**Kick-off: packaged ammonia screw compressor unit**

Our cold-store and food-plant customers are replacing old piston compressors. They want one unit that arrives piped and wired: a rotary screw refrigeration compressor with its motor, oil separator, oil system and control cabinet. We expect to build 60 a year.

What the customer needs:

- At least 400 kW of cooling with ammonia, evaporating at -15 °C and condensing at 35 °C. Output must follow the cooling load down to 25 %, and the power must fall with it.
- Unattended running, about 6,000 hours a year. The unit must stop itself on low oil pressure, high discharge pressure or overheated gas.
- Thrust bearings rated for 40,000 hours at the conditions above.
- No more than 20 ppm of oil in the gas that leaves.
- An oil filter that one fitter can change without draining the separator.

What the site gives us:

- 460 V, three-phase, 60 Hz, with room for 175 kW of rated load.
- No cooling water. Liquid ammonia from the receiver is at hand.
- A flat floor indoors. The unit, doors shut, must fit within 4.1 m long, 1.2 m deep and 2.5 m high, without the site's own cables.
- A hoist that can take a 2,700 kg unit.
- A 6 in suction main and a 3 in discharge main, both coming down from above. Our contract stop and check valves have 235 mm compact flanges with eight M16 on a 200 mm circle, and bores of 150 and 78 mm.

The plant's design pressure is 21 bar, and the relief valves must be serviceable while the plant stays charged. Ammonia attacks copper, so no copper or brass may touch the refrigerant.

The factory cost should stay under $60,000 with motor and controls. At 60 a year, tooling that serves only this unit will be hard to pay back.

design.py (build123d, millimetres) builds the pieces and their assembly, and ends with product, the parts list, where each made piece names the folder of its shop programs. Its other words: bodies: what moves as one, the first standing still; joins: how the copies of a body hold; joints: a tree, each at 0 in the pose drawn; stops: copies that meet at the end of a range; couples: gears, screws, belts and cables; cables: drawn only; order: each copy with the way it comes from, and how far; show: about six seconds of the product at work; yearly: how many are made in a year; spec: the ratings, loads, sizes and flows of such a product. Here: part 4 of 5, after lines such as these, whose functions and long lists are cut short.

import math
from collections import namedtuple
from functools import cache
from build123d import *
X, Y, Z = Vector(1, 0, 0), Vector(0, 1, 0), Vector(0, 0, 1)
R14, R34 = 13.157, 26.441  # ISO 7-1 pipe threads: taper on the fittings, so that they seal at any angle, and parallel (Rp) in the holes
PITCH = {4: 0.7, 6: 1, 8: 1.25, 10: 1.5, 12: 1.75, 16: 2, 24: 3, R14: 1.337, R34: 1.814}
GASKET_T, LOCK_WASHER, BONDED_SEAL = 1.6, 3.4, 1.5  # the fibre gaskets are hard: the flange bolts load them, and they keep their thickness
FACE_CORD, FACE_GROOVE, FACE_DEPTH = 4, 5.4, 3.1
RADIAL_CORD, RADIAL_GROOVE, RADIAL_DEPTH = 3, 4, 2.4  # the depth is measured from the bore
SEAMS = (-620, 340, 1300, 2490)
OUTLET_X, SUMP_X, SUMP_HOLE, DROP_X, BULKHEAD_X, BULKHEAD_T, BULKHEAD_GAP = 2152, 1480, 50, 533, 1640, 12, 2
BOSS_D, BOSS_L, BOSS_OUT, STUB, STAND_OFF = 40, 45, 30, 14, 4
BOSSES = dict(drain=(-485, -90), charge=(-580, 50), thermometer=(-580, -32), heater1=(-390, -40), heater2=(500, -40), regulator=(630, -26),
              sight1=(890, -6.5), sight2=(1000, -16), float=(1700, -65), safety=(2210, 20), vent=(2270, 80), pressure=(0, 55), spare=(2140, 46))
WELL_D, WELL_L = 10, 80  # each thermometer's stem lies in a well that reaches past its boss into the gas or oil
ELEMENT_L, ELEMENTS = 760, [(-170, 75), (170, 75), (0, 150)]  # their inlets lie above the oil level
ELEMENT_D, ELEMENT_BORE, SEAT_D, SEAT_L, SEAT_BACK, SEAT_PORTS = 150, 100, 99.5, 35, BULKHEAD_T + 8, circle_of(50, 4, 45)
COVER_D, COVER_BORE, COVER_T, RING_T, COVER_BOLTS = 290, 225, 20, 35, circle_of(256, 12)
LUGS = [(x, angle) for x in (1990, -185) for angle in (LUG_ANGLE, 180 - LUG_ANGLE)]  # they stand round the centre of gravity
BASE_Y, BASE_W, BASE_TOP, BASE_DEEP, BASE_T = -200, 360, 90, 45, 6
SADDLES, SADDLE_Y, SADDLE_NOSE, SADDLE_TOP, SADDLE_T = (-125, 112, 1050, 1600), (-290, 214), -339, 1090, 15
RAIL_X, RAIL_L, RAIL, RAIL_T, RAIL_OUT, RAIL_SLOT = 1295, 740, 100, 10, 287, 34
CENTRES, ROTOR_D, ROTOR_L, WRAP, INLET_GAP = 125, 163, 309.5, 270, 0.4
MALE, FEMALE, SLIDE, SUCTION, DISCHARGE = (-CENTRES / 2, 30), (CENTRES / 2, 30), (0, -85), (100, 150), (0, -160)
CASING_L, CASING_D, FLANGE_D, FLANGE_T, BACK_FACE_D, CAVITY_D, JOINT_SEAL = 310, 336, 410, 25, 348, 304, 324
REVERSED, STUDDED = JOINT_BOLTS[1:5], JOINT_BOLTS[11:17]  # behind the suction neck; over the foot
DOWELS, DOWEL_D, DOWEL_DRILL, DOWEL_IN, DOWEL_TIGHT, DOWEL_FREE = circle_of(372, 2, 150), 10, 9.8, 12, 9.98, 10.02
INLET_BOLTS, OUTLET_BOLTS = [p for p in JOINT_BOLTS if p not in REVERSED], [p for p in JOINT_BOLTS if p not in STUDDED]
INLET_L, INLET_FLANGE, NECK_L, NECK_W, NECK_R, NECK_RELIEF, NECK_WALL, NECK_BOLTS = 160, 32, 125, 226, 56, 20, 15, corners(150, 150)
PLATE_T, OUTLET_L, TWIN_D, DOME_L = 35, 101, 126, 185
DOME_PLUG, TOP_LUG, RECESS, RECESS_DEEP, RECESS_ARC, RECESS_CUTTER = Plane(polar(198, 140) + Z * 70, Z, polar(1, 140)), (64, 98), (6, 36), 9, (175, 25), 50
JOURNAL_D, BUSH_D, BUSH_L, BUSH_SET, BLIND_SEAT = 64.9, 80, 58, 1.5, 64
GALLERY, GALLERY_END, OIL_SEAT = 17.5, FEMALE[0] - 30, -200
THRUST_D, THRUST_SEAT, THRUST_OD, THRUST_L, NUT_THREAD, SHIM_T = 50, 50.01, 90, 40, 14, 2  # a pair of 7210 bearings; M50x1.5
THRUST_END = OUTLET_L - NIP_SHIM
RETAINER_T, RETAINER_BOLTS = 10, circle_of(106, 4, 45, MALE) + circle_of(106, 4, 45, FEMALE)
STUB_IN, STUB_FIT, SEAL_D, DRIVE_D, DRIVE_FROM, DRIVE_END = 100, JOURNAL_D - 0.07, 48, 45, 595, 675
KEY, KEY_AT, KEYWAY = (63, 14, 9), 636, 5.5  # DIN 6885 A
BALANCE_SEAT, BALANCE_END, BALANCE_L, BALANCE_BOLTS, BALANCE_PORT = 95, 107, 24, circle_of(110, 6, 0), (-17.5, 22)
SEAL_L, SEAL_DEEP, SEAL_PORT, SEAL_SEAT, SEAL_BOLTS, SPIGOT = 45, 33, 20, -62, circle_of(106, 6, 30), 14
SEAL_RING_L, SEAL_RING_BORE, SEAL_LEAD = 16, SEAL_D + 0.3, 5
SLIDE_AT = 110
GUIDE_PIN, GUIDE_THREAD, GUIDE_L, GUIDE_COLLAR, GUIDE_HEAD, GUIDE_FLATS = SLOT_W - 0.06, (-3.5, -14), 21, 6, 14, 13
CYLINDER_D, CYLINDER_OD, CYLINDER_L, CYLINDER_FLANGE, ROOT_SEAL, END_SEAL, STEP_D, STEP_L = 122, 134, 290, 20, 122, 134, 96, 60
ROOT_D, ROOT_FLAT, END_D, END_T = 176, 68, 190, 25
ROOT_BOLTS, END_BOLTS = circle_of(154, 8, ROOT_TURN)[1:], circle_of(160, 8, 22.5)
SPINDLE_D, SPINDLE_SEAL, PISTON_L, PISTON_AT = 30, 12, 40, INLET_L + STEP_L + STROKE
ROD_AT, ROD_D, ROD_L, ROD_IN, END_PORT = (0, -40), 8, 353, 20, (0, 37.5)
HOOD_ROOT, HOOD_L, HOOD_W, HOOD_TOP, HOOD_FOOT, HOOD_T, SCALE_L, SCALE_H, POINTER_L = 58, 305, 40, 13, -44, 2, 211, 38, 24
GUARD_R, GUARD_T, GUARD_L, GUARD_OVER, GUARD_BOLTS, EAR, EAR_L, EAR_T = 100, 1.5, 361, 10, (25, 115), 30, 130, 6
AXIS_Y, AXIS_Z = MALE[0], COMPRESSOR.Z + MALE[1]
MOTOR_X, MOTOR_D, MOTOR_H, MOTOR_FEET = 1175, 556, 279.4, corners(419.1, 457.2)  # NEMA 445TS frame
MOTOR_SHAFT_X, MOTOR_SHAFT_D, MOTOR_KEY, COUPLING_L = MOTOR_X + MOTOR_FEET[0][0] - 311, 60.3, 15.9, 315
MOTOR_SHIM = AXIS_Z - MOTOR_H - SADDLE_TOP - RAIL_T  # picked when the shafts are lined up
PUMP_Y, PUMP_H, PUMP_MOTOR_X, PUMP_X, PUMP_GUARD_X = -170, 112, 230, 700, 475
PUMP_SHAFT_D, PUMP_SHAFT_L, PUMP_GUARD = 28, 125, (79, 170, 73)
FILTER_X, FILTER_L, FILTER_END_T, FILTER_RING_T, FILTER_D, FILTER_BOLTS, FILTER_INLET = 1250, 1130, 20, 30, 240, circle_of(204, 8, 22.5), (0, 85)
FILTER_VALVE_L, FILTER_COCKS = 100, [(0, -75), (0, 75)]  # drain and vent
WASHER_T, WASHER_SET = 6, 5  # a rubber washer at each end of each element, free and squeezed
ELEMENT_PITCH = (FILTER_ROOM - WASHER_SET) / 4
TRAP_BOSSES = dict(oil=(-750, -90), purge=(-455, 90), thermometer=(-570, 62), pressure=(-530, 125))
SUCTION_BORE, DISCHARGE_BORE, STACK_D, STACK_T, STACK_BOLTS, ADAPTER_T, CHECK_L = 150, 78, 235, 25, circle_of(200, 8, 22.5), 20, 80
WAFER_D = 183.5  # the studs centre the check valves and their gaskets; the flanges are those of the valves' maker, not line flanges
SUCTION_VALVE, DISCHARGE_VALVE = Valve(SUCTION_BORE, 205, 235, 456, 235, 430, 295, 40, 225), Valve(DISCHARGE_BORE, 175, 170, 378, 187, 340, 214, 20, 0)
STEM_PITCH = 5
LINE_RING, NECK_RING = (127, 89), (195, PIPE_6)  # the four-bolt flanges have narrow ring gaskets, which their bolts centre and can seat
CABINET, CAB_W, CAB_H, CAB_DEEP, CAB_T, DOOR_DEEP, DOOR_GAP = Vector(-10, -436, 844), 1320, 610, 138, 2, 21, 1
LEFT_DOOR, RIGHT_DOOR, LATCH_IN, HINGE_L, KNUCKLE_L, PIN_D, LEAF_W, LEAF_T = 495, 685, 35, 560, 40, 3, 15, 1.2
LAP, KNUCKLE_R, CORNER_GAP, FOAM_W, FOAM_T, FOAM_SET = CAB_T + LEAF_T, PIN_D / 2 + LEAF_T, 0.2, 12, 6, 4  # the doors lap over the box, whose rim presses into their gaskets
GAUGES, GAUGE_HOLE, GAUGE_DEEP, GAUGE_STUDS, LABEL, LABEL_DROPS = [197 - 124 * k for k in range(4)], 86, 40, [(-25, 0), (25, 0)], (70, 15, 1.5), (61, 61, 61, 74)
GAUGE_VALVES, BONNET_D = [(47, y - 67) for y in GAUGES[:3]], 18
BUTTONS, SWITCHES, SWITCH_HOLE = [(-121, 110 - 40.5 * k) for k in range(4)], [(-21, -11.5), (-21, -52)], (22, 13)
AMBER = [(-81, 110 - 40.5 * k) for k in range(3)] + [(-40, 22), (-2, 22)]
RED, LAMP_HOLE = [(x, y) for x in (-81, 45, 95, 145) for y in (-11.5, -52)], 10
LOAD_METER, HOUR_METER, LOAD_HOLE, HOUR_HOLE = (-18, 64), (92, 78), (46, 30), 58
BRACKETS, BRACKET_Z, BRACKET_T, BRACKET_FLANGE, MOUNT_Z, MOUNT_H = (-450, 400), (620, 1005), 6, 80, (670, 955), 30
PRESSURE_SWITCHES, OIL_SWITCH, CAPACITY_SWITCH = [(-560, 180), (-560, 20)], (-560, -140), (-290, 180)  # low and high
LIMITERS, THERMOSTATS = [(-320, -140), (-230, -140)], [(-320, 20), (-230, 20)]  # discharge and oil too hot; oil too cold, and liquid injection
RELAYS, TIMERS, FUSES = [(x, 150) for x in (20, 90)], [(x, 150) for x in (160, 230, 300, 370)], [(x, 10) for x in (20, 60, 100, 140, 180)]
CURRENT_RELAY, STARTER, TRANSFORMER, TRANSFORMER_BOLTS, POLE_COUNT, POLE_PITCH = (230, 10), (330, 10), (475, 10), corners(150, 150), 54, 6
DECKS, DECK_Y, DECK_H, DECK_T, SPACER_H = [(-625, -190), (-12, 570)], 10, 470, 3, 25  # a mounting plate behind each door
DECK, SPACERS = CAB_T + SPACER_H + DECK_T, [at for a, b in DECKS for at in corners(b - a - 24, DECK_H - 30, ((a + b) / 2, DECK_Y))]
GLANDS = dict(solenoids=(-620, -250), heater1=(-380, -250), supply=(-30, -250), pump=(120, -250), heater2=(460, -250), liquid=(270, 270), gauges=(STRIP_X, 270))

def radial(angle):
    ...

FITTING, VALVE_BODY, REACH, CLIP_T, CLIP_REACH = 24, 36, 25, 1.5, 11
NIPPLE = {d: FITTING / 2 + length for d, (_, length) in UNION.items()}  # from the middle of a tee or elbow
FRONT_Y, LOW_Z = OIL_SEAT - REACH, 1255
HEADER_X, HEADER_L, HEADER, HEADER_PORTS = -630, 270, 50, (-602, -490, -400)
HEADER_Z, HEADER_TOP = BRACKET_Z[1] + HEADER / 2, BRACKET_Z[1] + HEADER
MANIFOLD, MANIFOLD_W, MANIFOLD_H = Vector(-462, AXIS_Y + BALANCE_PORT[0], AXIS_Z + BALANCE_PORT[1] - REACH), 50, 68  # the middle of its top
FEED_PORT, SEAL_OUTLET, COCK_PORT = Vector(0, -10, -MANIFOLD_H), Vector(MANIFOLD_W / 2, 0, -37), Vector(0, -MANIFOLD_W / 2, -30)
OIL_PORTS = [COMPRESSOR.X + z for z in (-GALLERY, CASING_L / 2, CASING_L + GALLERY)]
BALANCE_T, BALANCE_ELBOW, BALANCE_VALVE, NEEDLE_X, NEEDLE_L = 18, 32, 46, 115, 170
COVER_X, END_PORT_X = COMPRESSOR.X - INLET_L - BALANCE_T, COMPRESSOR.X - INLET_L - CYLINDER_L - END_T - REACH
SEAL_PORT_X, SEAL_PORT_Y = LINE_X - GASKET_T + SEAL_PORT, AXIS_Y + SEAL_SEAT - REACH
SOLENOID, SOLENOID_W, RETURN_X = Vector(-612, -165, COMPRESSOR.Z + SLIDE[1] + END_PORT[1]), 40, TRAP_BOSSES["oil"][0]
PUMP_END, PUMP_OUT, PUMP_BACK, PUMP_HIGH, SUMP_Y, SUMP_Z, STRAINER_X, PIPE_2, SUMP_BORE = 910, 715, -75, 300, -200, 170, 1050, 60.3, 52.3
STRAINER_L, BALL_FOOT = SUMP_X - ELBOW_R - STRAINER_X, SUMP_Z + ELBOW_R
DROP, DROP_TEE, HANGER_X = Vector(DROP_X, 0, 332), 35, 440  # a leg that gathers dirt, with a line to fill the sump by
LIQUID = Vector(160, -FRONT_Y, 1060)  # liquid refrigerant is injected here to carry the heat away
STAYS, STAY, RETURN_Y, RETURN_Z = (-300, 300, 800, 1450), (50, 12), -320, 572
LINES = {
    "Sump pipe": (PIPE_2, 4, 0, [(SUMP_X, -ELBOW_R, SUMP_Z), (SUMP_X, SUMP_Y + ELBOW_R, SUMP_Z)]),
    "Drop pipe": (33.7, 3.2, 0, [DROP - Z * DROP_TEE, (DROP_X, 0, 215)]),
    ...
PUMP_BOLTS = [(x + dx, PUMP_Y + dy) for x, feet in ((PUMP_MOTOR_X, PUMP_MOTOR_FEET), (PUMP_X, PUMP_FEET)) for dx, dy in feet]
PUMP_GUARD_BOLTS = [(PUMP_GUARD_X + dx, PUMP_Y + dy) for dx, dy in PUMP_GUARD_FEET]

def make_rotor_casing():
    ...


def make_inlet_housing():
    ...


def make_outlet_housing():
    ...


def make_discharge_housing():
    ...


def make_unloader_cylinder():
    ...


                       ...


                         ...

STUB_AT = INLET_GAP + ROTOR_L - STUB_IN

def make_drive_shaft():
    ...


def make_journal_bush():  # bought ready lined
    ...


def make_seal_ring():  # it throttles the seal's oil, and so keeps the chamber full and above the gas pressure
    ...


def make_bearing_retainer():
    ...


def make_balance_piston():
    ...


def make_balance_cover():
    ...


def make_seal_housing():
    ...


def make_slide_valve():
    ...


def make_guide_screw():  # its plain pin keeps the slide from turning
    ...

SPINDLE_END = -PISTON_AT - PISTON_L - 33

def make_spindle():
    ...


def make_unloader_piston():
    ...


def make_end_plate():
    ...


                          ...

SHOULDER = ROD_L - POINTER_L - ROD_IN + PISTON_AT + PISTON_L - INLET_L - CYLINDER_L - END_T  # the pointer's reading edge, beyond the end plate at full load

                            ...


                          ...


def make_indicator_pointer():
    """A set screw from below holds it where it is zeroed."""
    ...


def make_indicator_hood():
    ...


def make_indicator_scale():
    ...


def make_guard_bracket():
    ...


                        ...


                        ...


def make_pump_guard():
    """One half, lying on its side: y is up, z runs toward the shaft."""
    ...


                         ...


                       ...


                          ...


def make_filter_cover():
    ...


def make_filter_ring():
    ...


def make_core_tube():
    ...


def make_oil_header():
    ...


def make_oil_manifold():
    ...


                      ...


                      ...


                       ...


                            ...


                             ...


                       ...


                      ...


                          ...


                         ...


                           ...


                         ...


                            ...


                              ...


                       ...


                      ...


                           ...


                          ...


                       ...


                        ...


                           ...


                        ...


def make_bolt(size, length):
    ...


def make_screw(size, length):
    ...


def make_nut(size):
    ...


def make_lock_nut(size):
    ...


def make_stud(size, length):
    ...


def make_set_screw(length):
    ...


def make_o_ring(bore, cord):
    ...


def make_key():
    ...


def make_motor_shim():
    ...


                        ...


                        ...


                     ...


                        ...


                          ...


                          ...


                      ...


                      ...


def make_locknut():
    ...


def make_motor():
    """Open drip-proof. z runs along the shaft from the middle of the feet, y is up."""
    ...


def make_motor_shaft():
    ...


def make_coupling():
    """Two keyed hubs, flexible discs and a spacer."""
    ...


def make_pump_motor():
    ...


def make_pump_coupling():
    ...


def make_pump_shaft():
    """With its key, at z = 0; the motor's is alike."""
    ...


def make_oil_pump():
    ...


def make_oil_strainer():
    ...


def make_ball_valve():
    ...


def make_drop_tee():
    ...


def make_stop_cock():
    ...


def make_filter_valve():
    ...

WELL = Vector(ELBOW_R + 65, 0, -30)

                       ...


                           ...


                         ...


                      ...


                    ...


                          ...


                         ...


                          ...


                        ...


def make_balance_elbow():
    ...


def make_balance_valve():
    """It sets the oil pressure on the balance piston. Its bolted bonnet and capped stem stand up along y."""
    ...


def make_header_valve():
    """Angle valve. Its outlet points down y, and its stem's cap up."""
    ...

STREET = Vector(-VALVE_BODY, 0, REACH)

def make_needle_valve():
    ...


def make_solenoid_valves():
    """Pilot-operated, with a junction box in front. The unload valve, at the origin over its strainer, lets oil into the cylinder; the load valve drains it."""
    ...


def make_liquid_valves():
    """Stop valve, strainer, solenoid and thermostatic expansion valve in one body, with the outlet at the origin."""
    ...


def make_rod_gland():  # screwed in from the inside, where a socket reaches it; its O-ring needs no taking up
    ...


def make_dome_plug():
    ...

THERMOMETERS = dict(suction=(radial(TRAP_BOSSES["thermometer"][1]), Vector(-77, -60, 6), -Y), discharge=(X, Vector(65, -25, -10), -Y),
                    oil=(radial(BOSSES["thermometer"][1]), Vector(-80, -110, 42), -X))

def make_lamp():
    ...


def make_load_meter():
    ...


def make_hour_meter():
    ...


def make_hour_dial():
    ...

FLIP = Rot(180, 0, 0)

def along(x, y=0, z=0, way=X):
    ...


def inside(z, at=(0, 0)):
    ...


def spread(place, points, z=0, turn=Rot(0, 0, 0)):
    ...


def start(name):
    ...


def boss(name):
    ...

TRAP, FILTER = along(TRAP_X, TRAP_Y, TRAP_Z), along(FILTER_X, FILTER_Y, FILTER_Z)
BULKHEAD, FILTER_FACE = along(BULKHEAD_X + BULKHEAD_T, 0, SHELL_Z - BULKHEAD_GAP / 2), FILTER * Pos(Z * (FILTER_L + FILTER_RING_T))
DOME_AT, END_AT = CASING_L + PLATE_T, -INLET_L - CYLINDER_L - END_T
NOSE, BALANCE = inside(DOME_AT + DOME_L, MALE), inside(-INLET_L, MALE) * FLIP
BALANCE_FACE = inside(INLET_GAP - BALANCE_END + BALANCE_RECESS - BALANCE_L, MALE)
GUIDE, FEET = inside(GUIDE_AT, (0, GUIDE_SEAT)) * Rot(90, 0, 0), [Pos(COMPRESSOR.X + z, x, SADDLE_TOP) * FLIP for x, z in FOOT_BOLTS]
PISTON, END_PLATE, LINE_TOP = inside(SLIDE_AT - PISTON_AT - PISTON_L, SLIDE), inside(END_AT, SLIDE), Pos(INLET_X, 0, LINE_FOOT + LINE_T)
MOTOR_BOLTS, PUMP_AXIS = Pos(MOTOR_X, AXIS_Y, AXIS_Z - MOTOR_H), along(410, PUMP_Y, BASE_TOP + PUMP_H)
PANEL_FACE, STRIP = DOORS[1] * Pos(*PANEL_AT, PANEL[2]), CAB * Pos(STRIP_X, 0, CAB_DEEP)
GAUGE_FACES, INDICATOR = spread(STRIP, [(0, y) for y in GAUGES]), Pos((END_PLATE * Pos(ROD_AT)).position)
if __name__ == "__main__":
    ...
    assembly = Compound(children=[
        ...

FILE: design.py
        *[at * make_lamp() for at in spread(PANEL_FACE, RED)],  # Red lamp
        PANEL_FACE * Pos(LOAD_METER) * make_load_meter(),  # Load meter-1
        PANEL_FACE * Pos(HOUR_METER) * make_hour_meter(),  # Hour meter-1

        PANEL_FACE * Pos(*HOUR_METER, 3) * make_hour_dial(),  # Hour dial-1

        inside(INLET_GAP, FEMALE) * make_female_rotor(),  # Female rotor-1
        inside(0) * make_inlet_housing(),  # Inlet housing-1
        inside(CASING_L) * make_outlet_housing(),  # Outlet housing-1
        inside(DOME_AT) * make_discharge_housing(),  # Discharge housing-1
        inside(DOME_AT) * DOME_PLUG.location * make_dome_plug(),  # Dome plug-1
        *[inside(z) * make_o_ring(JOINT_SEAL - FACE_CORD, FACE_CORD) for z in (FACE_DEPTH / 2, CASING_L - FACE_DEPTH / 2, DOME_AT + FACE_DEPTH / 2)],  # Joint seal
        *[inside(-INLET_FLANGE, at) * FLIP * make_screw(12, 70) for at in INLET_BOLTS],  # Inlet screw
        *[inside(FLANGE_T, at) * make_nut(12) for at in INLET_BOLTS],  # Inlet nut
        *[inside(FLANGE_T, at) * make_screw(12, 45) for at in REVERSED],  # Neck screw
        *[inside(CASING_L - FLANGE_T, at) * FLIP * make_screw(12, 80) for at in OUTLET_BOLTS],  # Outlet screw
        *[inside(DOME_AT + 20, at) * make_stud(12, 95) for at in STUDDED],  # Outlet stud
        *[inside(CASING_L - FLANGE_T, at) * FLIP * make_nut(12) for at in STUDDED],  # Outlet nut
        *[inside(-DOWEL_IN, at) * make_dowel(24) for at in DOWELS],  # Inlet dowel
        *[inside(CASING_L - DOWEL_IN, at) * make_dowel(60) for at in DOWELS],  # Outlet dowel
        *[at * Pos(Z * LOCK_WASHER) * make_bolt(16, 50) for at in FEET],  # Foot bolt
        inside(STUB_AT, MALE) * make_drive_shaft(),  # Drive shaft-1
        *[at * make_journal_bush() for at in spread(inside(-BUSH_SET), (MALE, FEMALE), turn=FLIP) + spread(inside(CASING_L + BUSH_SET), (MALE, FEMALE))],  # Journal bush
        *[inside(CASING_L + THRUST_END - THRUST_L - SHIM_T, at) * make_thrust_shim() for at in (MALE, FEMALE)],  # Thrust shim
        *[inside(CASING_L + THRUST_END - THRUST_L, at) * make_bearing_inner() for at in (MALE, FEMALE)],  # Bearing inner ring
        *[inside(CASING_L + THRUST_END - THRUST_L, at) * make_bearing_outer() for at in (MALE, FEMALE)],  # Bearing outer ring
        *[inside(CASING_L + THRUST_END, at) * make_locknut() for at in (MALE, FEMALE)],  # Locknut
        *[inside(CASING_L + THRUST_END, at) * make_nip_shim() for at in (MALE, FEMALE)],  # Nip shim
        inside(CASING_L + OUTLET_L) * make_bearing_retainer(),  # Bearing retainer-1
        *[inside(CASING_L + OUTLET_L + RETAINER_T, at) * make_screw(8, 25) for at in RETAINER_BOLTS],  # Retainer screw
        BALANCE_FACE * make_balance_piston(),  # Balance piston-1
        *[at * make_lock_washer() for at in [BALANCE_FACE * FLIP, *FEET]],  # Lock washer
        BALANCE_FACE * FLIP * Pos(Z * LOCK_WASHER) * make_screw(16, 40),  # Piston screw-1
        BALANCE * make_balance_cover(),  # Balance cover-1
        *[at * make_screw(8, 30) for at in spread(BALANCE, BALANCE_BOLTS, BALANCE_T)],  # Balance screw
        BALANCE * Pos(Z * -6) * make_o_ring(89, RADIAL_CORD),  # Balance seal-1
        NOSE * Pos(Z * -6) * make_o_ring(75, RADIAL_CORD),  # Spigot seal-1
        NOSE * make_seal_housing(),  # Seal housing-1
        NOSE * Pos(Z * -(SPIGOT + 2 + SEAL_RING_L)) * make_seal_ring(),  # Seal ring-1
        NOSE * Pos(Z * -8) * make_seal_head(),  # Seal head-1
        NOSE * Pos(Z * 23) * make_seal_seat(),  # Seal seat-1
        NOSE * Pos(Z * SEAL_L) * make_guard_bracket(),  # Guard bracket-1
        *[at * make_screw(8, 65) for at in spread(NOSE, SEAL_BOLTS, SEAL_L + EAR_T)],  # Seal screw
        NOSE * Pos(0, EAR / 2, SEAL_L - GUARD_OVER) * make_upper_guard(),  # Upper guard-1
        NOSE * Rot(0, 0, 180) * Pos(0, EAR / 2, SEAL_L - GUARD_OVER) * make_lower_guard(),  # Lower guard-1
        *[NOSE * Plane((s * GUARD_R, 0, SEAL_L + z), Z, s * X).location * make_bolt(6, 10) for s in (-1, 1) for z in GUARD_BOLTS],  # Guard bolt
        inside(KEY_AT, MALE) * Plane(Y * (DRIVE_D / 2 - KEYWAY), Z, Y).location * make_key(),  # Key-1
        inside(DRIVE_FROM, MALE) * make_coupling(),  # Coupling-1
        along(MOTOR_X, AXIS_Y, AXIS_Z) * make_motor(),  # Motor-1
        along(MOTOR_SHAFT_X, AXIS_Y, AXIS_Z) * make_motor_shaft(),  # Motor shaft-1
        *[at * make_motor_shim() for at in spread(MOTOR_BOLTS, MOTOR_FEET, -MOTOR_SHIM)],  # Motor shim
        *[at * make_bolt(20, 65) for at in spread(MOTOR_BOLTS, MOTOR_FEET, 25)],  # Motor bolt
        *[at * make_lock_nut(20) for at in spread(MOTOR_BOLTS, MOTOR_FEET, -MOTOR_SHIM - RAIL_T, FLIP)],  # Motor nut

        inside(SLIDE_AT, SLIDE) * make_slide_valve(),  # Slide valve-1
        inside(SLIDE_AT, SLIDE) * make_spindle(),  # Spindle-1
        GUIDE * Pos(Z * BONDED_SEAL) * make_guide_screw(),  # Guide screw-1
        PISTON * make_unloader_piston(),  # Unloader piston-1
        PISTON * Pos(Z * PISTON_L / 2) * make_o_ring(CYLINDER_D - 5, RADIAL_CORD),  # Piston seal-1
        PISTON * Pos(Z * (PISTON_L - SPINDLE_SEAL)) * make_o_ring(21, 2),  # Spindle seal-1
        PISTON * FLIP * make_lock_nut(24),  # Spindle nut-1
        PISTON * Pos(*ROD_AT, ROD_IN) * FLIP * make_indicator_rod(),  # Indicator rod-1
        inside(END_AT + END_T, SLIDE) * make_unloader_cylinder(),  # Unloader cylinder-1
        inside(-INLET_L - FACE_DEPTH / 2, SLIDE) * make_o_ring(ROOT_SEAL - FACE_CORD, FACE_CORD),  # Root seal-1
        END_PLATE * Pos(Z * (END_T + FACE_DEPTH / 2)) * make_o_ring(END_SEAL - FACE_CORD, FACE_CORD),  # End seal-1
        *[at * make_screw(10, 35) for at in spread(inside(-INLET_L, SLIDE), ROOT_BOLTS, -CYLINDER_FLANGE, FLIP)],  # Cylinder screw
        END_PLATE * make_end_plate(),  # End plate-1
        *[at * make_screw(10, 40) for at in spread(END_PLATE, END_BOLTS, turn=FLIP)],  # End screw
        END_PLATE * Pos(*ROD_AT, END_T) * make_rod_gland(),  # Rod gland-1
        INDICATOR * make_indicator_block(),  # Indicator block-1
        INDICATOR * make_indicator_hood(),  # Indicator hood-1
        INDICATOR * make_indicator_end(),  # Indicator end-1
        INDICATOR * Plane((0, HOOD_W / 2 - HOOD_T, HOOD_FOOT + HOOD_T + SCALE_H / 2), X, -Y).location * make_indicator_scale(),  # Indicator scale-1
        INDICATOR * Pos(X * (SLIDE_AT - SHOULDER)) * make_indicator_pointer(),  # Indicator pointer-1
        INDICATOR * Pos(SLIDE_AT - SHOULDER - POINTER_L / 2, 0, -ROD_D / 2 - 25) * FLIP * make_set_screw(25),  # Pointer screw-1

        Pos(PUMP_MOTOR_X, PUMP_Y, BASE_TOP) * make_pump_motor(),  # Pump motor-1
        PUMP_AXIS * Pos(Z * 45) * Rot(0, 180, 0) * make_pump_shaft(),  # Pump motor shaft-1
        PUMP_AXIS * make_pump_coupling(),  # Pump coupling-1
        PUMP_AXIS * Pos(Z * 55) * make_pump_shaft(),  # Pump shaft-1
        Pos(PUMP_X, PUMP_Y, BASE_TOP) * make_oil_pump(),  # Oil pump-1
        *[Pos(*at, BASE_TOP - BASE_T) * FLIP * make_bolt(10, 35) for at in PUMP_BOLTS],  # Pump bolt
        *[Pos(*at, BASE_TOP + 12) * make_lock_nut(10) for at in PUMP_BOLTS],  # Pump nut
        *[Pos(PUMP_GUARD_X, PUMP_Y, BASE_TOP) * Rot(0, 0, a) * Plane(Y * PUMP_GUARD[2], X, -Y).location * make_pump_guard() for a in (0, 180)],  # Pump guard
        *[Pos(*at, BASE_TOP + CAB_T) * make_bolt(6, 10) for at in PUMP_GUARD_BOLTS],  # Guard bolt
        along(STRAINER_X, SUMP_Y, SUMP_Z) * make_oil_strainer(),  # Oil strainer-1
        Pos(SUMP_X, 0, BALL_FOOT) * make_ball_valve(),  # Ball valve-1

        *[Plane(end, way, back).location * make_sump_elbow() for end, way, back in zip(LINES["Sump pipe"][3], (Y, -Y), (-Z, X))],  # Sump elbow
        Pos(DROP) * make_drop_tee(),  # Drop tee-1
        *[Plane(LINES[name][3][-1], Y, way).location * make_stop_cock() for name, way in (("Drop pipe", -Z), ("Level tube", -X))],  # Stop cock
        FILTER * make_filter_shell(),  # Filter shell-1
        FILTER * Pos(Z * -FILTER_END_T) * make_filter_end(),  # Filter end-1
        FILTER * make_core_tube(),  # Core tube-1
        FILTER * Pos(Z * FILTER_L) * make_filter_ring(),  # Filter ring-1

        *[FILTER * Pos(Z * (k * ELEMENT_PITCH + WASHER_SET)) * make_filter_element() for k in range(4)],  # Filter element
        *[FILTER * Pos(Z * (k * ELEMENT_PITCH + (WASHER_SET - WASHER_T) / 2)) * make_element_seal() for k in range(5)],  # Element seal
        FILTER_FACE * make_filter_gasket(),  # Filter gasket-1
        FILTER_FACE * Pos(Z * GASKET_T) * make_filter_cover(),  # Filter cover-1
        *[at * make_bolt(12, 40) for at in spread(FILTER_FACE, FILTER_BOLTS, GASKET_T + COVER_T)],  # Filter bolt
        *[at * make_filter_cock() for at in spread(FILTER_FACE, FILTER_COCKS, GASKET_T + COVER_T)],  # Filter cock
        *[FILTER * Pos(*at, -FILTER_END_T) * Rot(0, 180, a) * make_filter_valve() for at, a in ((FILTER_INLET, 180), ((0, 0), 0))],  # Filter valve
        Pos(HEADER_X, FRONT_Y, HEADER_Z) * make_oil_header(),  # Oil header-1
        along(HEADER_X, FRONT_Y, HEADER_Z, -X) * make_header_valve(),  # Header valve-1
        Pos(MANIFOLD) * make_oil_manifold(),  # Oil manifold-1
        Pos(MANIFOLD) * make_balance_elbow(),  # Balance elbow-1
        Plane(MANIFOLD + COCK_PORT, X, -Y).location * make_manifold_cock(),  # Manifold cock-1
        Plane((COVER_X, MANIFOLD.Y, MANIFOLD.Z + REACH), -Y, -X).location * make_balance_valve(),  # Balance valve-1
        Pos(NEEDLE_X, FRONT_Y, LOW_Z) * make_needle_valve(),  # Needle valve-1
        Pos(SOLENOID) * make_solenoid_valves(),  # Solenoid valves-1
        *[Plane((x, OIL_SEAT, AXIS_Z), X, -Y).location * make_oil_tee() for x in OIL_PORTS[:2]],  # Oil tee
        Plane((OIL_PORTS[2], OIL_SEAT, AXIS_Z), -X, -Y).location * make_bearing_elbow(),  # Bearing elbow-1
        Plane((SEAL_PORT_X, SEAL_PORT_Y + REACH, AXIS_Z), -Z, -Y).location * make_oil_elbow(),  # Oil elbow-1
        Plane((END_PORT_X + REACH, 0, SOLENOID.Z), -Y, -X).location * make_oil_elbow(),  # Oil elbow-2
        Plane((OIL_PORTS[1], -OIL_SEAT, AXIS_Z), -Z, Y).location * make_liquid_elbow(),  # Liquid elbow-1
        Pos(LIQUID) * make_liquid_valves(),  # Liquid valves-1
        start("Injection tube") * make_injection_tube(),  # Injection tube-1
        start("Sump pipe") * make_sump_pipe(),  # Sump pipe-1
        start("Drop pipe") * make_drop_pipe(),  # Drop pipe-1
        start("Level tube") * make_level_tube(),  # Level tube-1
        start("Pump inlet pipe") * make_pump_inlet_pipe(),  # Pump inlet pipe-1
        start("Pump outlet pipe") * make_pump_outlet_pipe(),  # Pump outlet pipe-1
        start("Spill pipe") * make_spill_pipe(),  # Spill pipe-1
        start("Feed pipe") * make_feed_pipe(),  # Feed pipe-1
        start("Bearing riser") * make_bearing_riser(),  # Bearing riser-1
        *[Pos(x + NIPPLE[16], FRONT_Y, AXIS_Z) * make_bearing_tube() for x in OIL_PORTS[:2]],  # Bearing tube
        start("Manifold riser") * make_manifold_riser(),  # Manifold riser-1
        start("Balance tube") * make_balance_tube(),  # Balance tube-1
        start("Load pilot tube") * make_load_pilot_tube(),  # Load pilot tube-1
        start("Unload pilot tube") * make_unload_pilot_tube(),  # Unload pilot tube-1
        start("Lower line") * make_lower_line(),  # Lower line-1
        start("Seal tube") * make_seal_tube(),  # Seal tube-1
        start("Solenoid riser") * make_solenoid_riser(),  # Solenoid riser-1
        start("Cylinder tube") * make_cylinder_tube(),  # Cylinder tube-1
        start("Drain tube") * make_drain_tube(),  # Drain tube-1
        start("Return tube") * make_return_tube(),  # Return tube-1
        start("Bypass tube") * make_bypass_tube(),  # Bypass tube-1

        inside(0) * make_rotor_casing(),  # Rotor casing-1
        inside(INLET_GAP, MALE) * make_male_rotor(),  # Male rotor-1
    ])


# The product

GREY, LIGHT, STEEL, VESSEL, IRON = "#8b8f92 paint", "#b2b5b6 paint", "mild steel S235", "steel P265GH", "cast iron"  # VESSEL holds the pressure in


def made(material, finish, *names):
    return {name: {"folder": name.lower().replace(" ", "_"), "material": material, "finish": finish} for name in names}


def bought(what, finish=GREY, material="steel", **more):
    return {"bought": what, "finish": finish, "material": material, **more}


def thread(d, a, b, male=True, pitch=None):
    return {"male": male, "d": d, "pitch": pitch or PITCH[d], "from": list(a), "to": list(b)}


def screwed(what, size=R34, way=Z, **more):
    return bought(what, threads=[thread(size, (0, 0, 0), way * (-STUB if size == R34 else -12))], **more)


def stop_valve(name, size, v, extra=""):
    """The stem's thread runs in the top of the bonnet."""
    what, top = f"flanged ammonia globe stop valve {size} in, 21 bar, compact flanges with companions{extra}", v.reach - v.lift - 30
    return {f"{name} valve": bought(what, threads=[thread(24, (0, 40 - top, v.stem), (0, -top, v.stem), False, STEM_PITCH)]),
            f"{name} wheel": bought(what, LIGHT, threads=[thread(24, Z * (top - 45), Z * (v.reach - 25), pitch=STEM_PITCH)])}


def n(name, last, first=1):
    return [f"{name}-{k}" for k in range(first, last + 1)]


def one(*names):
    return [name if name[-1].isdigit() or name[0] == "@" else name + "-1" for name in names]


def joined(how, first, *others):
    return [[*one(first, other), how] for other in others]


def chain(*names):
    return [[*one(a, b), "weld"] for a, b in zip(names, names[1:])]


def put(way, travel, *names):
    return {"put": one(*names), "from": list(way), "travel": travel}


def each(way, travel, *names):
    return [put(way, travel, name) for name in names]


def via(name, *moves):
    return {"put": one(name), "path": [list(m) for m in moves]}


def group(name, first, *steps):
    return {"group": name, "steps": [{"put": one(first)}, *steps]}


def outward(at):
    return Vector(0, *at).normalized()


def radially(name, places, lift):
    """Fasteners that are brought in from the side, between flanges."""
    return [via(f"{name}-{k}", lift, outward(at) * 150) for k, at in enumerate(places, 1)]


def out_of(name):
    return Plane(boss(name)).z_dir


def on_course(x):
    return ("Left course", "Middle course", "Right course")[(x > SEAMS[1]) + (x > SEAMS[2])]


THERMOMETER, GAUGE, BEARING = f"every-angle dial thermometer 3 in, with well R3/4 x {WELL_L}", "flush ammonia pressure gauge 3-1/2 in, with studs for a U-clamp", "angular contact ball bearings 7210, back-to-back pair"
MOTOR, SEAL, HOURS = "open drip-proof motor NEMA 445TS, 460 V 3-phase 150 kW, 3550 rpm", "balanced mechanical shaft seal 48, carbon on iron", "hour meter 115 V 2 W, clip-in"
OIL_GAUGE, GAUGE_VALVE, HINGE = "flush oil pressure gauge 4 in, with studs for a U-clamp", "steel panel-mount needle valve 1/4 in with seal cap", f"weld-on continuous hinge {2 * LEAF_W} x {HINGE_L}, pin {PIN_D}"
LATCH, PUMP, PUMP_MOTOR = "quarter-turn T-handle latch 19 x 25, cam 38", "steel gear oil pump 55 gal/min with relief valve and bolted companion flanges", "open drip-proof motor IEC 112M, 460 V 3-phase 4 kW"
PIECES = {
    **made(STEEL, GREY, "Foot", "Web", "Leg", "Pump base", "Lifting lug", "Saddle", "Motor rail", "Compressor bed", "Cabinet bracket", "Tube stay", "Tube hanger", "Trap stay", "Lug pad",
           "Indicator block", "Indicator end"),
    **made(VESSEL, GREY, "Left course", "Middle course", "Right course", "Left head", "Right head", "Cover ring", "Cover", "Boss", "Inlet nozzle", "Outlet nozzle", "Trap shell", "Trap head",
           "Trap neck", "Trap flange", "Suction nozzle", "Suction flange", "Discharge flange", "Suction adapter", "Discharge adapter", "Line flange", "Elbow flange", "Block flange",
           "Filter shell", "Filter end", "Filter ring", "Filter cover", "Oil header", "Oil manifold", "End plate", *LINES),
    **made(STEEL, "black paint", "Indicator pointer"),
    **made("steel DC01", GREY, "Indicator hood"),
    **made("galvanised steel DX51D", "zinc steel", "Left mounting plate", "Right mounting plate"),
    **made(STEEL, LIGHT, "Guard bracket"),
    **made(STEEL, "bare steel", "Bulkhead", "Element seat", "Element retainer", "Core tube", "Bearing retainer"),
    **made("stainless steel 304", "#55585a paint", "Nameplate"),
    **made("stainless steel 304", "stainless steel", "Indicator rod"),
    **made("steel DC01", LIGHT, "Upper guard", "Lower guard", "Pump guard", "Cabinet box", "Gauge strip", "Left door", "Right door"),
    **made("steel DC01", "white paint", "Instrument panel", "Indicator scale"),
    **made("acrylic", "black plastic", "Gauge label"),
    **{f"{name} gasket": bought(f"compressed aramid fibre gasket for ammonia, 40 bar, {od} x {bore} x {GASKET_T}", "dark grey", "aramid fibre") for name, od, bore in (
        ("Cover", COVER_D, COVER_BORE), ("Filter", FILTER_D, 165), ("Neck", *NECK_RING), ("Suction", WAFER_D, SUCTION_BORE), ("Discharge", WAFER_D, DISCHARGE_BORE), ("Line", *LINE_RING),
        ("Block", *LINE_RING))},
    **{f"{side} door gasket": bought(f"self-adhesive foam sealing strip {FOAM_W} x {FOAM_T}, closed cell", "black rubber", "foam") for side in ("Left", "Right")},
    **made(IRON, LIGHT, "Rotor casing", "Inlet housing", "Outlet housing", "Discharge housing", "Unloader cylinder", "Balance cover", "Seal housing"),
    **made(IRON, "cast iron", "Slide valve", "Unloader piston", "Balance piston", "Seal ring"),
    **made("steel C45", "bright steel", "Male rotor", "Female rotor", "Drive shaft", "Spindle"),
    **made("alloy steel 42CrMo4", "bright steel", "Guide screw"),
    "Journal bush": bought("steel-backed white-metal bush 65 x 80 x 58 with oil holes and spreader grooves", "bright steel", "white metal on steel", grams=720),
    **{name: {"bought": what, "finish": finish} for finish, names in {
        GREY: {"Cover bolt": "ISO4017 M12x40", "Filter bolt": "ISO4017 M12x40", "Line bolt": "ISO4017 M12x40", "Foot bolt": "ISO4017 M16x50", "Trap bolt": "ISO4017 M16x45",
               "Motor bolt": "ISO4017 M20x65", "Pump bolt": "ISO4017 M10x35", "Pump nut": "ISO7040 M10", "Guard bolt": "ISO4017 M6x10", "Clip bolt": "ISO4017 M6x10", "Block stud": "ROD M12x85", "Block nut": "ISO4032 M12",
               "Inlet screw": "ISO4762 M12x70", "Inlet nut": "ISO4032 M12", "Neck screw": "ISO4762 M12x45", "Outlet screw": "ISO4762 M12x80", "Outlet stud": "ROD M12x95", "Outlet nut": "ISO4032 M12",
               "Balance screw": "ISO4762 M8x30", "Seal screw": "ISO4762 M8x65", "Cylinder screw": "ISO4762 M10x35", "End screw": "ISO4762 M10x40"},
        "zinc steel": {"Stack stud": "ROD M16x220", "Stack nut": "ISO4032 M16", "Isolator nut": "ISO7040 M8", "Earth bolt": "ISO4017 M6x12", "Earth nut": "ISO4032 M6",
                       "Plate bolt": "ISO4017 M6x10", "Pointer screw": "ISO4026 M6x25", "Device screw": "ISO4762 M4x8", "Gauge nut": "ISO10511 M4", "Panel screw": "ISO4762 M4x10"},
        "blackened steel": {"Element stud": "ROD M12x800", "Element nut": "ISO7040 M12", "Retainer screw": "ISO4762 M8x25", "Piston screw": "ISO4762 M16x40",
                            "Spindle nut": "ISO7040 M24", "Inlet dowel": "ISO2338 10x24", "Outlet dowel": "ISO2338 10x60"}}.items() for name, what in names.items()},
    **{name: bought(what, "black rubber", "rubber CR") for name, what in
       {"Joint seal": "ORING 320x4", "Root seal": "ORING 118x4", "End seal": "ORING 130x4", "Spigot seal": "ORING 75x3", "Balance seal": "ORING 89x3", "Piston seal": "ORING 117x3", "Spindle seal": "ORING 21x2"}.items()},
    "Bonded seal": bought("bonded seal M12, 12.7 x 18 x 1.5, chloroprene", "zinc steel"), "Thrust shim": bought("shim rings DIN 988 50 x 62, 2 in all", "bright steel"),
    "Nip shim": bought("shim rings 80 x 90, 1 in all", "bright steel"),
    "Motor nut": bought("all-metal lock nut ISO 7042 M20", threads=[thread(20, (0, 0, 0), Z * 20, False, 2.5)]),
    "Motor shim": bought("pack of slotted alignment shims 70 x 70", "stainless steel", "stainless steel 304"),
    "Bearing inner ring": bought(BEARING, "ground steel", "bearing steel 100Cr6"), "Bearing outer ring": bought(BEARING, "ground steel", "bearing steel 100Cr6"),
    "Locknut": bought("self-locking bearing locknut M50x1.5", "bright steel", threads=[thread(THRUST_D, (0, 0, 0), Z * 11, False, 1.5)]),
    "Seal head": bought(SEAL, "stainless steel", "stainless steel 316"), "Seal seat": bought(SEAL, "cast iron", IRON),
    "Key": bought("parallel key DIN6885 A 14 x 9 x 63, steel C45", "bright steel", "steel C45"),
    "Coupling": bought("flexible disc spacer coupling, bores 45 and 60.3 keyed, 800 N m", "bright steel", grams=16000),
    "Motor": bought(MOTOR, LIGHT, IRON, grams=680000), "Motor shaft": bought(MOTOR, "bright steel", "steel C45"),
    "Pump motor": bought(PUMP_MOTOR, grams=38000), "Pump motor shaft": bought(PUMP_MOTOR, "bright steel", "steel C45"),
    "Pump coupling": bought("jaw coupling, bores 28 keyed"), "Oil pump": bought(PUMP, grams=40000), "Pump shaft": bought(PUMP, "bright steel", "steel C45"),
    "Oil strainer": bought("flanged oil strainer 2 in with weld companion flanges"), "Ball valve": bought("steel ball valve 2 in, weld ends"), "Sump elbow": bought("butt-weld elbow 2 in, long radius"),
    "Drop tee": bought("forged steel tee 1 x 1/2 in, weld ends"), "Stop cock": bought("steel stop cock, weld end, plugged"),
    **{f"{size} clip": bought(f"one-hole steel tube clip {d}", "zinc steel") for size, d in (("Small", 10), ("Large", 22))},
    "Filter valve": bought("steel ball valve 1 in, weld ends"), "Filter cock": screwed("steel needle valve R1/4 with seal cap", R14),
    "Separator element": bought("coalescing filter element 150 x 760 with centring spiders", "white plastic", "glass fibre", grams=2500),
    "Filter element": bought("oil filter element 10 micron, 136 x 284", "white plastic", "paper", grams=700), "Element seal": bought("rubber washer 70 x 38.4 x 6", "black rubber", "rubber CR"),
    "Trap screen": bought("suction strainer screen 6 in with filter bag", "stainless steel", "stainless steel 304", grams=2500),
    **stop_valve("Suction", 6, SUCTION_VALVE, ", chain wheel with loose guide and chain"), **stop_valve("Discharge", 3, DISCHARGE_VALVE),
    "Suction check valve": bought("spring-loaded wafer check valve 6 in"), "Discharge check valve": bought("spring-loaded wafer check valve 3 in"),
    "Inlet elbow": bought("butt-weld elbow 3 in, long radius", "bare steel"),
    "Discharge elbow": bought("butt-weld elbow 3 in, short radius, with Rp3/4 outlet", threads=[thread(R34, WELL, WELL - X * 20, False)]),
    "Oil tee": screwed("steel stud tee R1/4 with unions and weld nipples for 16 tube", R14), "Oil elbow": screwed("steel stud elbow R1/4 with union and weld nipple for 10 tube", R14),
    "Bearing elbow": screwed("steel stud elbow R1/4 with gauge port, union and weld nipple for 16 tube", R14), "Liquid elbow": screwed("steel stud elbow R1/4 with union and weld nipple for 22 tube", R14),
    "Balance elbow": screwed("forged steel street elbow R3/4, weld end for 22 tube", finish=LIGHT), "Manifold cock": screwed("steel gauge cock R1/4 with seal cap", R14, finish=LIGHT),
    "Balance valve": screwed("steel pressure-reducing valve R1/4 with bolted bonnet, union and weld nipple for 22 tube", R14, finish=LIGHT), "Shell plug": screwed("hexagon pipe plug R3/4"),
    "Rod gland": screwed("rod gland R1/4 with O-ring for an 8 mm rod", R14), "Gauge fitting": screwed("steel stud coupling R3/4 for a gauge line"),
    "Street elbow": bought("forged steel street elbow R3/4 x Rp3/4", threads=[thread(R34, (0, 0, 0), Z * -STUB), thread(R34, STREET, STREET + X * 20, False)]),
    "Needle valve": bought("steel needle valve 1/2 in with gauge port, unions and weld nipples", LIGHT),
    "Solenoid valves": bought("pilot-operated twin solenoid valves with strainer, speed needle, junction box, unions and weld nipples, 115 V 2 x 14 W", grams=7000),
    "Liquid valves": bought("ammonia valve station with strainer, expansion valve and solenoid 115 V 14 W, weld ends", grams=5000),
    "Drain valve": screwed("steel globe valve R3/4, plugged", finish="#45484a paint"), "Charging valve": screwed("steel straight valve R3/4 with long seal cap"),
    "Header valve": screwed("steel angle service valve R3/4 with seal cap"), "Return valve": screwed("steel angle valve R3/4, two unions with weld nipples"),
    "Purge valve": screwed("steel angle valve R3/4, union with weld nipple"), "Oil regulator": screwed("oil pressure regulator 1-1/4 in, 3 bar, outer pilot, union inlet with weld nipple"),
    "Vent plug": screwed("capped purge plug R3/4"), "Dome plug": screwed("hexagon pipe plug R1/4", R14, finish=LIGHT), "Sight glass": screwed("steel bull's-eye oil level indicator R3/4", finish=LIGHT),
    "Oil heater": screwed("screw-plug oil heater 115 V 500 W with thermostat and thermal fuse"),
    "Float trap": screwed("float drain trap R3/4, unions at inlet and outlet", way=radial(BOSSES["float"][1]), grams=5000),
    "Safety valves": screwed("dual safety valve 1/2 in, 21 bar, on a change-over valve", way=radial(BOSSES["safety"][1]), grams=8000),
    **{f"{name.title()} thermometer": screwed(THERMOMETER, way=way, finish="stainless steel", material="stainless steel 304") for name, (way, _, _) in THERMOMETERS.items()},
    "Thermometer dial": bought(THERMOMETER, "white paint"), "Thermometer pointer": bought(THERMOMETER, "black paint"),
    **{name + part: unit for name, what in (("Gauge", GAUGE), ("Oil gauge", OIL_GAUGE)) for part, unit in {
        "": bought(what, "stainless steel", "stainless steel 304", grams=450, threads=[thread(4, (*at, -GAUGE_DEEP), (*at, -GAUGE_DEEP - 14)) for at in GAUGE_STUDS]),
        " dial": bought(what, "white paint"), " pointer": bought(what, "black paint")}.items()},
    "Gauge clamp": bought("U-clamp for a flush gauge", "zinc steel"),
    "Gauge valve": bought(GAUGE_VALVE, LIGHT, threads=[thread(BONNET_D, Z * -CAB_T, Z * 10, pitch=1)]), "Valve nut": bought(GAUGE_VALVE, LIGHT, threads=[thread(BONNET_D, (0, 0, 0), Z * 5, False, 1)]),
    "Panel nut": bought("hexagon weld nut DIN 929 M4", LIGHT, STEEL, threads=[thread(4, (0, 0, 0), Z * 3.5, False)]),
    "Spacer": bought(f"weld stand-off M6 x {SPACER_H}", LIGHT, STEEL, threads=[thread(6, Z * SPACER_H, Z * (SPACER_H - 12), False)]),
    "Transformer": bought("toroidal control transformer 460 V to 115 V, 1500 VA", "black plastic", grams=10000),
    "Lock washer": bought("wedge-locking washer pair M16", "zinc steel"), "Earth washer": bought("toothed lock washer M6", "zinc steel"),
    "Loom clamp": bought("self-adhesive cable clamp 20 mm", "white plastic", "PA6", grams=5),
    "Earth stud": bought("weld stud M6 x 16", "zinc steel", STEEL, threads=[thread(6, (0, 0, 0), Z * -16)]),
    "Isolator": bought("rubber buffer mount 40 x 30 M8, two studs 23 mm", "black rubber", threads=[thread(8, (0, 0, 0), Z * -23), thread(8, Z * MOUNT_H, Z * (MOUNT_H + 23))], grams=93),
    **{f"Hinge {name}": bought(f"{what} of a {HINGE}", LIGHT, STEEL) for name, what in (("leaf", "door leaf"), ("butt", "frame leaf"), ("pin", "pin"))},
    "Latch body": bought(LATCH, "chrome", "zinc", threads=[thread(19, (0, 0, 0), Z * -16, pitch=1)]), "Latch handle": bought(LATCH, "chrome", "zinc"),
    "Latch nut": bought(LATCH, "zinc steel", threads=[thread(19, Z * -CAB_T, Z * -8, False, 1)]), "Latch cam": bought(LATCH, "zinc steel"),

    **{name: bought(what, finish, "PA6", grams=grams) for name, what, finish, grams in (
        ("Pressure switch", "pressure cut-out with hand reset, 115 V 10 A, change-over", "grey plastic", 600),
        ("Oil switch", "differential oil pressure cut-out with 10 s delay, hand reset and pressure-proved contact, 115 V 10 A", "grey plastic", 900),
        ("Capacity switch", "neutral-zone pressure switch 115 V 10 A, floating contact", "grey plastic", 600),
        ("Temperature limiter", "capillary temperature cut-out with hand reset, 115 V 10 A, change-over", "grey plastic", 400),
        ("Thermostat", "capillary temperature switch 115 V 10 A, change-over", "grey plastic", 400), ("Relay", "control relay 115 V 10 A, two contacts", "black plastic", 300),
        ("Timer", "multi-function time relay 115 V 10 A, change-over", "black plastic", 300), ("Current relay", "over-current relay for a current transformer, supply 115 V 2 W, change-over", "black plastic", 300),
        ("Pump starter", "starter with breaker and overload, 3-pole 9 A, coil 115 V", "black plastic", 900), ("Fuse holder", "fuse holder 600 V with fuse 6 A", "black plastic", 60),
        ("Terminal strip", f"terminal strip {POLE_COUNT} poles, 600 V", "grey plastic", 300), ("Cable gland", "snap-in cable gland 25, for 9 to 17", "black plastic", 20),
        ("Switch", "snap-in rocker switch 115 V 10 A, change-over", "light grey plastic", 8), ("Push switch", "snap-in momentary rocker switch 115 V 10 A, change-over", "light grey plastic", 8),
        ("Amber lamp", "snap-in pilot lamp 10 mm, 115 V 1 W, amber", "#e8d9a8 plastic", 5),
        ("Red lamp", "snap-in pilot lamp 10 mm, 115 V 1 W, red", "#a02820 plastic", 5), ("Load meter", "motor load meter 5 A, clip-in", "black plastic", 60),
        ("Hour meter", HOURS, "black plastic", 120), ("Hour dial", HOURS, "white plastic", 5))},
}

PIECES["Spindle"]["threads"] = [thread(24, Z * 6, Z * 30), thread(24, Z * SPINDLE_END, Z * (SPINDLE_END + 36))]
PIECES["Guide screw"]["threads"] = [thread(12, *[Z * z for z in GUIDE_THREAD])]
PIECES["Slide valve"]["threads"] = [thread(24, (0, 0, 0), Z * 36, False)]
PIECES["Indicator rod"]["threads"] = [thread(ROD_D, (0, 0, 0), Z * ROD_IN)]
PIECES["Unloader piston"]["threads"] = [thread(ROD_D, (*ROD_AT, 0), (*ROD_AT, ROD_IN), False)]

PANEL_UNITS = [*n("Push switch", len(BUTTONS)), *n("Switch", len(SWITCHES)), *n("Amber lamp", len(AMBER)), *n("Red lamp", len(RED)), "Load meter-1"]
DEVICES = [*n("Pressure switch", len(PRESSURE_SWITCHES)), *n("Temperature limiter", len(LIMITERS)), *n("Thermostat", len(THERMOSTATS)), *n("Fuse holder", len(FUSES)), *n("Relay", len(RELAYS)),
           *n("Timer", len(TIMERS)), *one("Oil switch", "Capacity switch", "Current relay", "Pump starter", "Transformer", "Terminal strip")]
SHELL_BOSSES, ON_TRAP = n("Boss", len(BOSSES)), n("Boss", len(BOSSES) + len(TRAP_BOSSES), len(BOSSES) + 1)
# A tube is welded only to the loose nipple of a union, and a pipe to a companion flange, so that every unit unbolts
# Threads that have neither lock nut nor lock washer are set with locking compound
JOINS = [
    *joined("weld", "Web-1", *n("Foot", 2), *n("Leg", 2), "Pump base", "Left course"), *joined("weld", "Web-2", *n("Foot", 4, 3), *n("Leg", 4, 3), "Pump base", "Right course", "Filter shell"),
    *[[leg, foot, "weld"] for leg, foot in zip(n("Leg", 4), n("Foot", 4))],
    *chain("Left head", "Left course", "Middle course", "Right course", "Right head", "Cover ring"),
    *[j for name, (x, _) in zip(SHELL_BOSSES, BOSSES.values()) for j in chain(name, on_course(x))],
    *[j for name, x in zip(n("Saddle", 4) + n("Cabinet bracket", 2) + n("Tube stay", 4), SADDLES + BRACKETS + STAYS) for j in chain(name, on_course(x))],
    *joined("weld", "Right course", "Bulkhead", "Outlet nozzle", "Nameplate", "Ball valve"), *joined("weld", "Inlet nozzle", "Middle course", "Line flange", "Inlet elbow"),
    *[j for k, (x, _) in enumerate(LUGS, 1) for j in chain(on_course(x), f"Lug pad-{k}", f"Lifting lug-{k}")],
    *chain("Left course", "Trap stay"), *chain("Tube hanger", "Middle course", "Drop tee", "Drop pipe", "Stop cock-1"), *chain("Drop tee", "Level tube", "Stop cock-2"),
    *joined("weld", "Bulkhead", *n("Element seat", 3)), *joined("press", "Discharge housing", "Seal ring"), *chain("Instrument panel", "Earth stud-3"),
    *chain("Outlet nozzle", "Discharge flange"), *chain("Saddle-1", "Compressor bed", "Saddle-2"), *chain("Saddle-3", "Motor rail-1", "Saddle-4", "Motor rail-2", "Saddle-3"),
    *chain("Core tube", "Filter end", "Filter shell", "Filter ring"), *chain("Block flange", "Discharge elbow", "Elbow flange"),
    *chain("Cover ring-2", "Trap shell", "Trap head", "Trap neck", "Trap flange"), *chain("Trap shell", "Suction nozzle", "Suction flange"), *joined("weld", "Trap shell", *ON_TRAP),
    *chain("Ball valve", "Sump elbow-1", "Sump pipe", "Sump elbow-2", "Oil strainer", "Pump inlet pipe", "Oil pump", "Pump outlet pipe", "Filter valve-1", "Filter end", "Filter valve-2", "Feed pipe", "Oil header", "Cabinet bracket-1"),
    *chain("Oil pump", "Spill pipe", "Oil regulator"), *chain("Float trap", "Return tube", "Return valve"), *chain("Suction adapter", "Bypass tube", "Purge valve"),
    *chain("Oil header", "Bearing riser", "Oil tee-1", "Bearing tube-1", "Oil tee-2", "Bearing tube-2", "Bearing elbow"),
    *chain("Oil header", "Manifold riser", "Oil manifold", "Lower line", "Needle valve", "Seal tube", "Oil elbow-1"), *chain("Balance elbow", "Balance tube", "Balance valve"),
    *chain("Oil manifold", "Load pilot tube", "Solenoid valves", "Unload pilot tube", "Oil manifold"),
    *chain("Oil header", "Solenoid riser", "Solenoid valves", "Cylinder tube", "Oil elbow-2"), *chain("Solenoid valves", "Drain tube", "Return valve"),
    *chain("Liquid valves", "Injection tube", "Liquid elbow"), *joined("clamp", "Return tube", *n("Small clip", 4)), *joined("clamp", "Injection tube", "Large clip-1"), *joined("clamp", "Level tube", "Large clip-2"),
    *chain("End plate", "Indicator block", "Indicator hood", "Indicator end"), *joined("glue", "Indicator hood", "Indicator scale"),
    *chain("Cabinet bracket-2", "Earth stud-2"), *joined("press", "Rotor casing", *n("Inlet dowel", 2), *n("Outlet dowel", 2)),
    *joined("press", "Inlet housing", *n("Journal bush", 2)), *joined("press", "Outlet housing", *n("Journal bush", 4, 3)),
    *joined("press", "Drive shaft", "Male rotor", "Bearing inner ring-1"), *joined("press", "Female rotor", "Bearing inner ring-2"),
    *joined("press", "Drive shaft", "Seal head"), *joined("press", "Seal housing", "Seal seat"),  # each sits on an O-ring of its own, with set screws or a pin
    *joined("press", "Coupling", "Drive shaft", "Motor shaft"), *joined("press", "Pump coupling", "Pump motor shaft", "Pump shaft"),
    *joined("weld", "Cabinet box", "Gauge strip", *n("Hinge butt", 2), *n("Spacer", len(SPACERS))), *joined("snap", "Cabinet box", *n("Cable gland", len(GLANDS))),
    *[[f"Hinge pin-{k}", f"Hinge butt-{k}", "crimp"] for k in (1, 2)], *joined("weld", "Left door", "Hinge leaf-1"), *joined("weld", "Right door", "Earth stud", "Hinge leaf-2", *n("Panel nut", 4)),
    *joined("glue", "Cabinet box", "Loom clamp-1"), *joined("glue", "Left door", "Left door gasket"), *joined("glue", "Right door", "Loom clamp-2", "Right door gasket"),
    *joined("glue", "Gauge strip", *n("Gauge label", 4)), *joined("snap", "Instrument panel", *PANEL_UNITS, "Hour meter"),
]


def stack_steps(k, name, adapter):
    gaskets, first = n(f"{name} gasket", 3), 8 * k + 1
    return [put(Z, 40, *n("Stack stud", first + 7, first)), *each(Z, 220, gaskets[0], f"{name} check valve", gaskets[1], adapter, gaskets[2]),
            put(Z, 120, f"{name} valve", f"{name} wheel"), *[via(f"Stack nut-{first + i}", Z * 20.5, Vector(at).normalized() * 200) for i, at in enumerate(STACK_BOLTS)]]


def door_steps(k, side):
    return [put(Y, 40, f"Hinge leaf-{k}"), put(Y, 40, f"{side} door gasket"), put(-Y, 60, f"Latch body-{k}", f"Latch handle-{k}"), put(Y, 40, f"Latch nut-{k}")]


def behind_strip(name, back, across):
    return via(name, Y * back, X * across, Y * -250)


ORDER = [
    {"put": n("Foot", 4)}, put(Z, 100, *n("Web", 2)), put(Z, 600, "Pump base"), put(-Y, 100, "Leg-1", "Leg-3"), put(Y, 100, "Leg-2", "Leg-4"),
    group("filter", "Filter end", *each(X, 1200, "Core tube", "Filter shell"), put(X, 50, "Filter ring")), put(X, 400, "@filter"), *each(-X, 60, *n("Filter valve", 2)),
    {"group": "pump", "steps": [{"put": one("Oil pump", "Pump shaft")}, put(-X, 60, "Pump coupling"), put(-X, 60, "Pump motor", "Pump motor shaft")]}, put(Z, 400, "@pump"),
    put(Y, 200, "Pump guard-1"), put(-Y, 200, "Pump guard-2"), put(Z, 400, *n("Guard bolt", 8, 5)),
    *[via(f"Pump bolt-{k}", Z * -75, Y * math.copysign(300, y - PUMP_Y)) for k, (_, y) in enumerate(PUMP_BOLTS, 1)],
    *[via(f"Pump nut-{k}", Z * 17.5, Y * math.copysign(200, y - PUMP_Y)) for k, (_, y) in enumerate(PUMP_BOLTS, 1)],
    group("bulkhead", "Bulkhead", put(X, 60, *n("Element seat", 3))), group("inlet pipe", "Inlet nozzle", put(-Z, 30, "Inlet elbow")),
    group("bed", "Compressor bed", put(-Z, 30, *n("Saddle", 2))), {"group": "motor base", "steps": [{"put": n("Motor rail", 2)}, put(-Z, 120, *n("Saddle", 4, 3))]},
    group("separator", "Right course", put(-X, 400, "@bulkhead"), put(-X, 50, "Middle course"), via("@inlet pipe", Z * -120, X * -400), *each(-X, 50, "Left course", "Left head"), *each(X, 60, "Right head", "Cover ring"),
          *[put(out_of(at), 60, name) for name, at in zip(SHELL_BOSSES, BOSSES)], put(-Z, 60, "Ball valve", "Drop tee", "Tube hanger"),
          put(Z, 60, "Outlet nozzle"), put(Z, 60, "Line flange", "Discharge flange", "Trap stay"), put(-Y, 60, "Nameplate"),
          *[put(radial(angle), 60, f"{name}-{k}") for k, (_, angle) in enumerate(LUGS, 1) for name in ("Lug pad", "Lifting lug")],
          *each(Z, 300, "@bed", "@motor base"), put(-Y, 200, *n("Cabinet bracket", 2), *n("Tube stay", 4)), put(X, 30, "Earth stud-2")),
    put(Z, 400, "@separator"),
    *[step for k, at in enumerate(ELEMENTS, 1) for step in (
        group(f"element{k}", f"Element stud-{k}", *each(X, 820, f"Separator element-{k}", f"Element retainer-{k}", f"Bonded seal-{k}", f"Element nut-{k}")),
        via(f"@element{k}", X * (SEAT_L + 5), -Vector(0, *at), X * 1100))],
    *each(X, 50, "Cover gasket", "Cover"), put(X, 60, *n("Cover bolt", 12)),
    *[put(out_of(at), travel, *names) for at, travel, *names in (
        ("drain", 40, "Drain valve"), ("charge", 40, "Street elbow"), ("pressure", 40, "Gauge fitting-2"), ("heater1", 280, "Oil heater-1", "Oil heater-2"), ("regulator", 40, "Oil regulator"),
        ("float", 40, "Float trap"), ("safety", 40, "Safety valves"), ("vent", 40, "Vent plug"), ("spare", 40, "Shell plug"))],
    put(Y, 400, "Drop pipe", "Level tube"), put(Y, 400, *n("Stop cock", 2)), *[via(name, Z * -30, Y * 400) for name in ("Large clip-2", "Clip bolt-6")],
    put(-Y, 700, "Return tube"), put(-Y, 40, *n("Small clip", 4)), put(-Y, 40, *n("Clip bolt", 4)), put(-X, 40, "Charging valve"), put(-Y, 40, *n("Sight glass", 2)), put(Z, 60, "Oil header"), put(-X, 40, "Header valve"),
    put(radial(BOSSES["thermometer"][1]), WELL_L + 2, "Oil thermometer", "Thermometer dial-3", "Thermometer pointer-3"),
    group("sump", "Sump pipe", put(Y, 30, "Sump elbow-1"), put(-Y, 30, "Sump elbow-2")), put(-X, 200, "@sump"), put(-Y, 300, "Oil strainer"),
    put(-Y, 300, "Pump inlet pipe", "Spill pipe"), put(Y, 400, "Pump outlet pipe"), via("Feed pipe", Y * 100, X * 40, Y * 600),
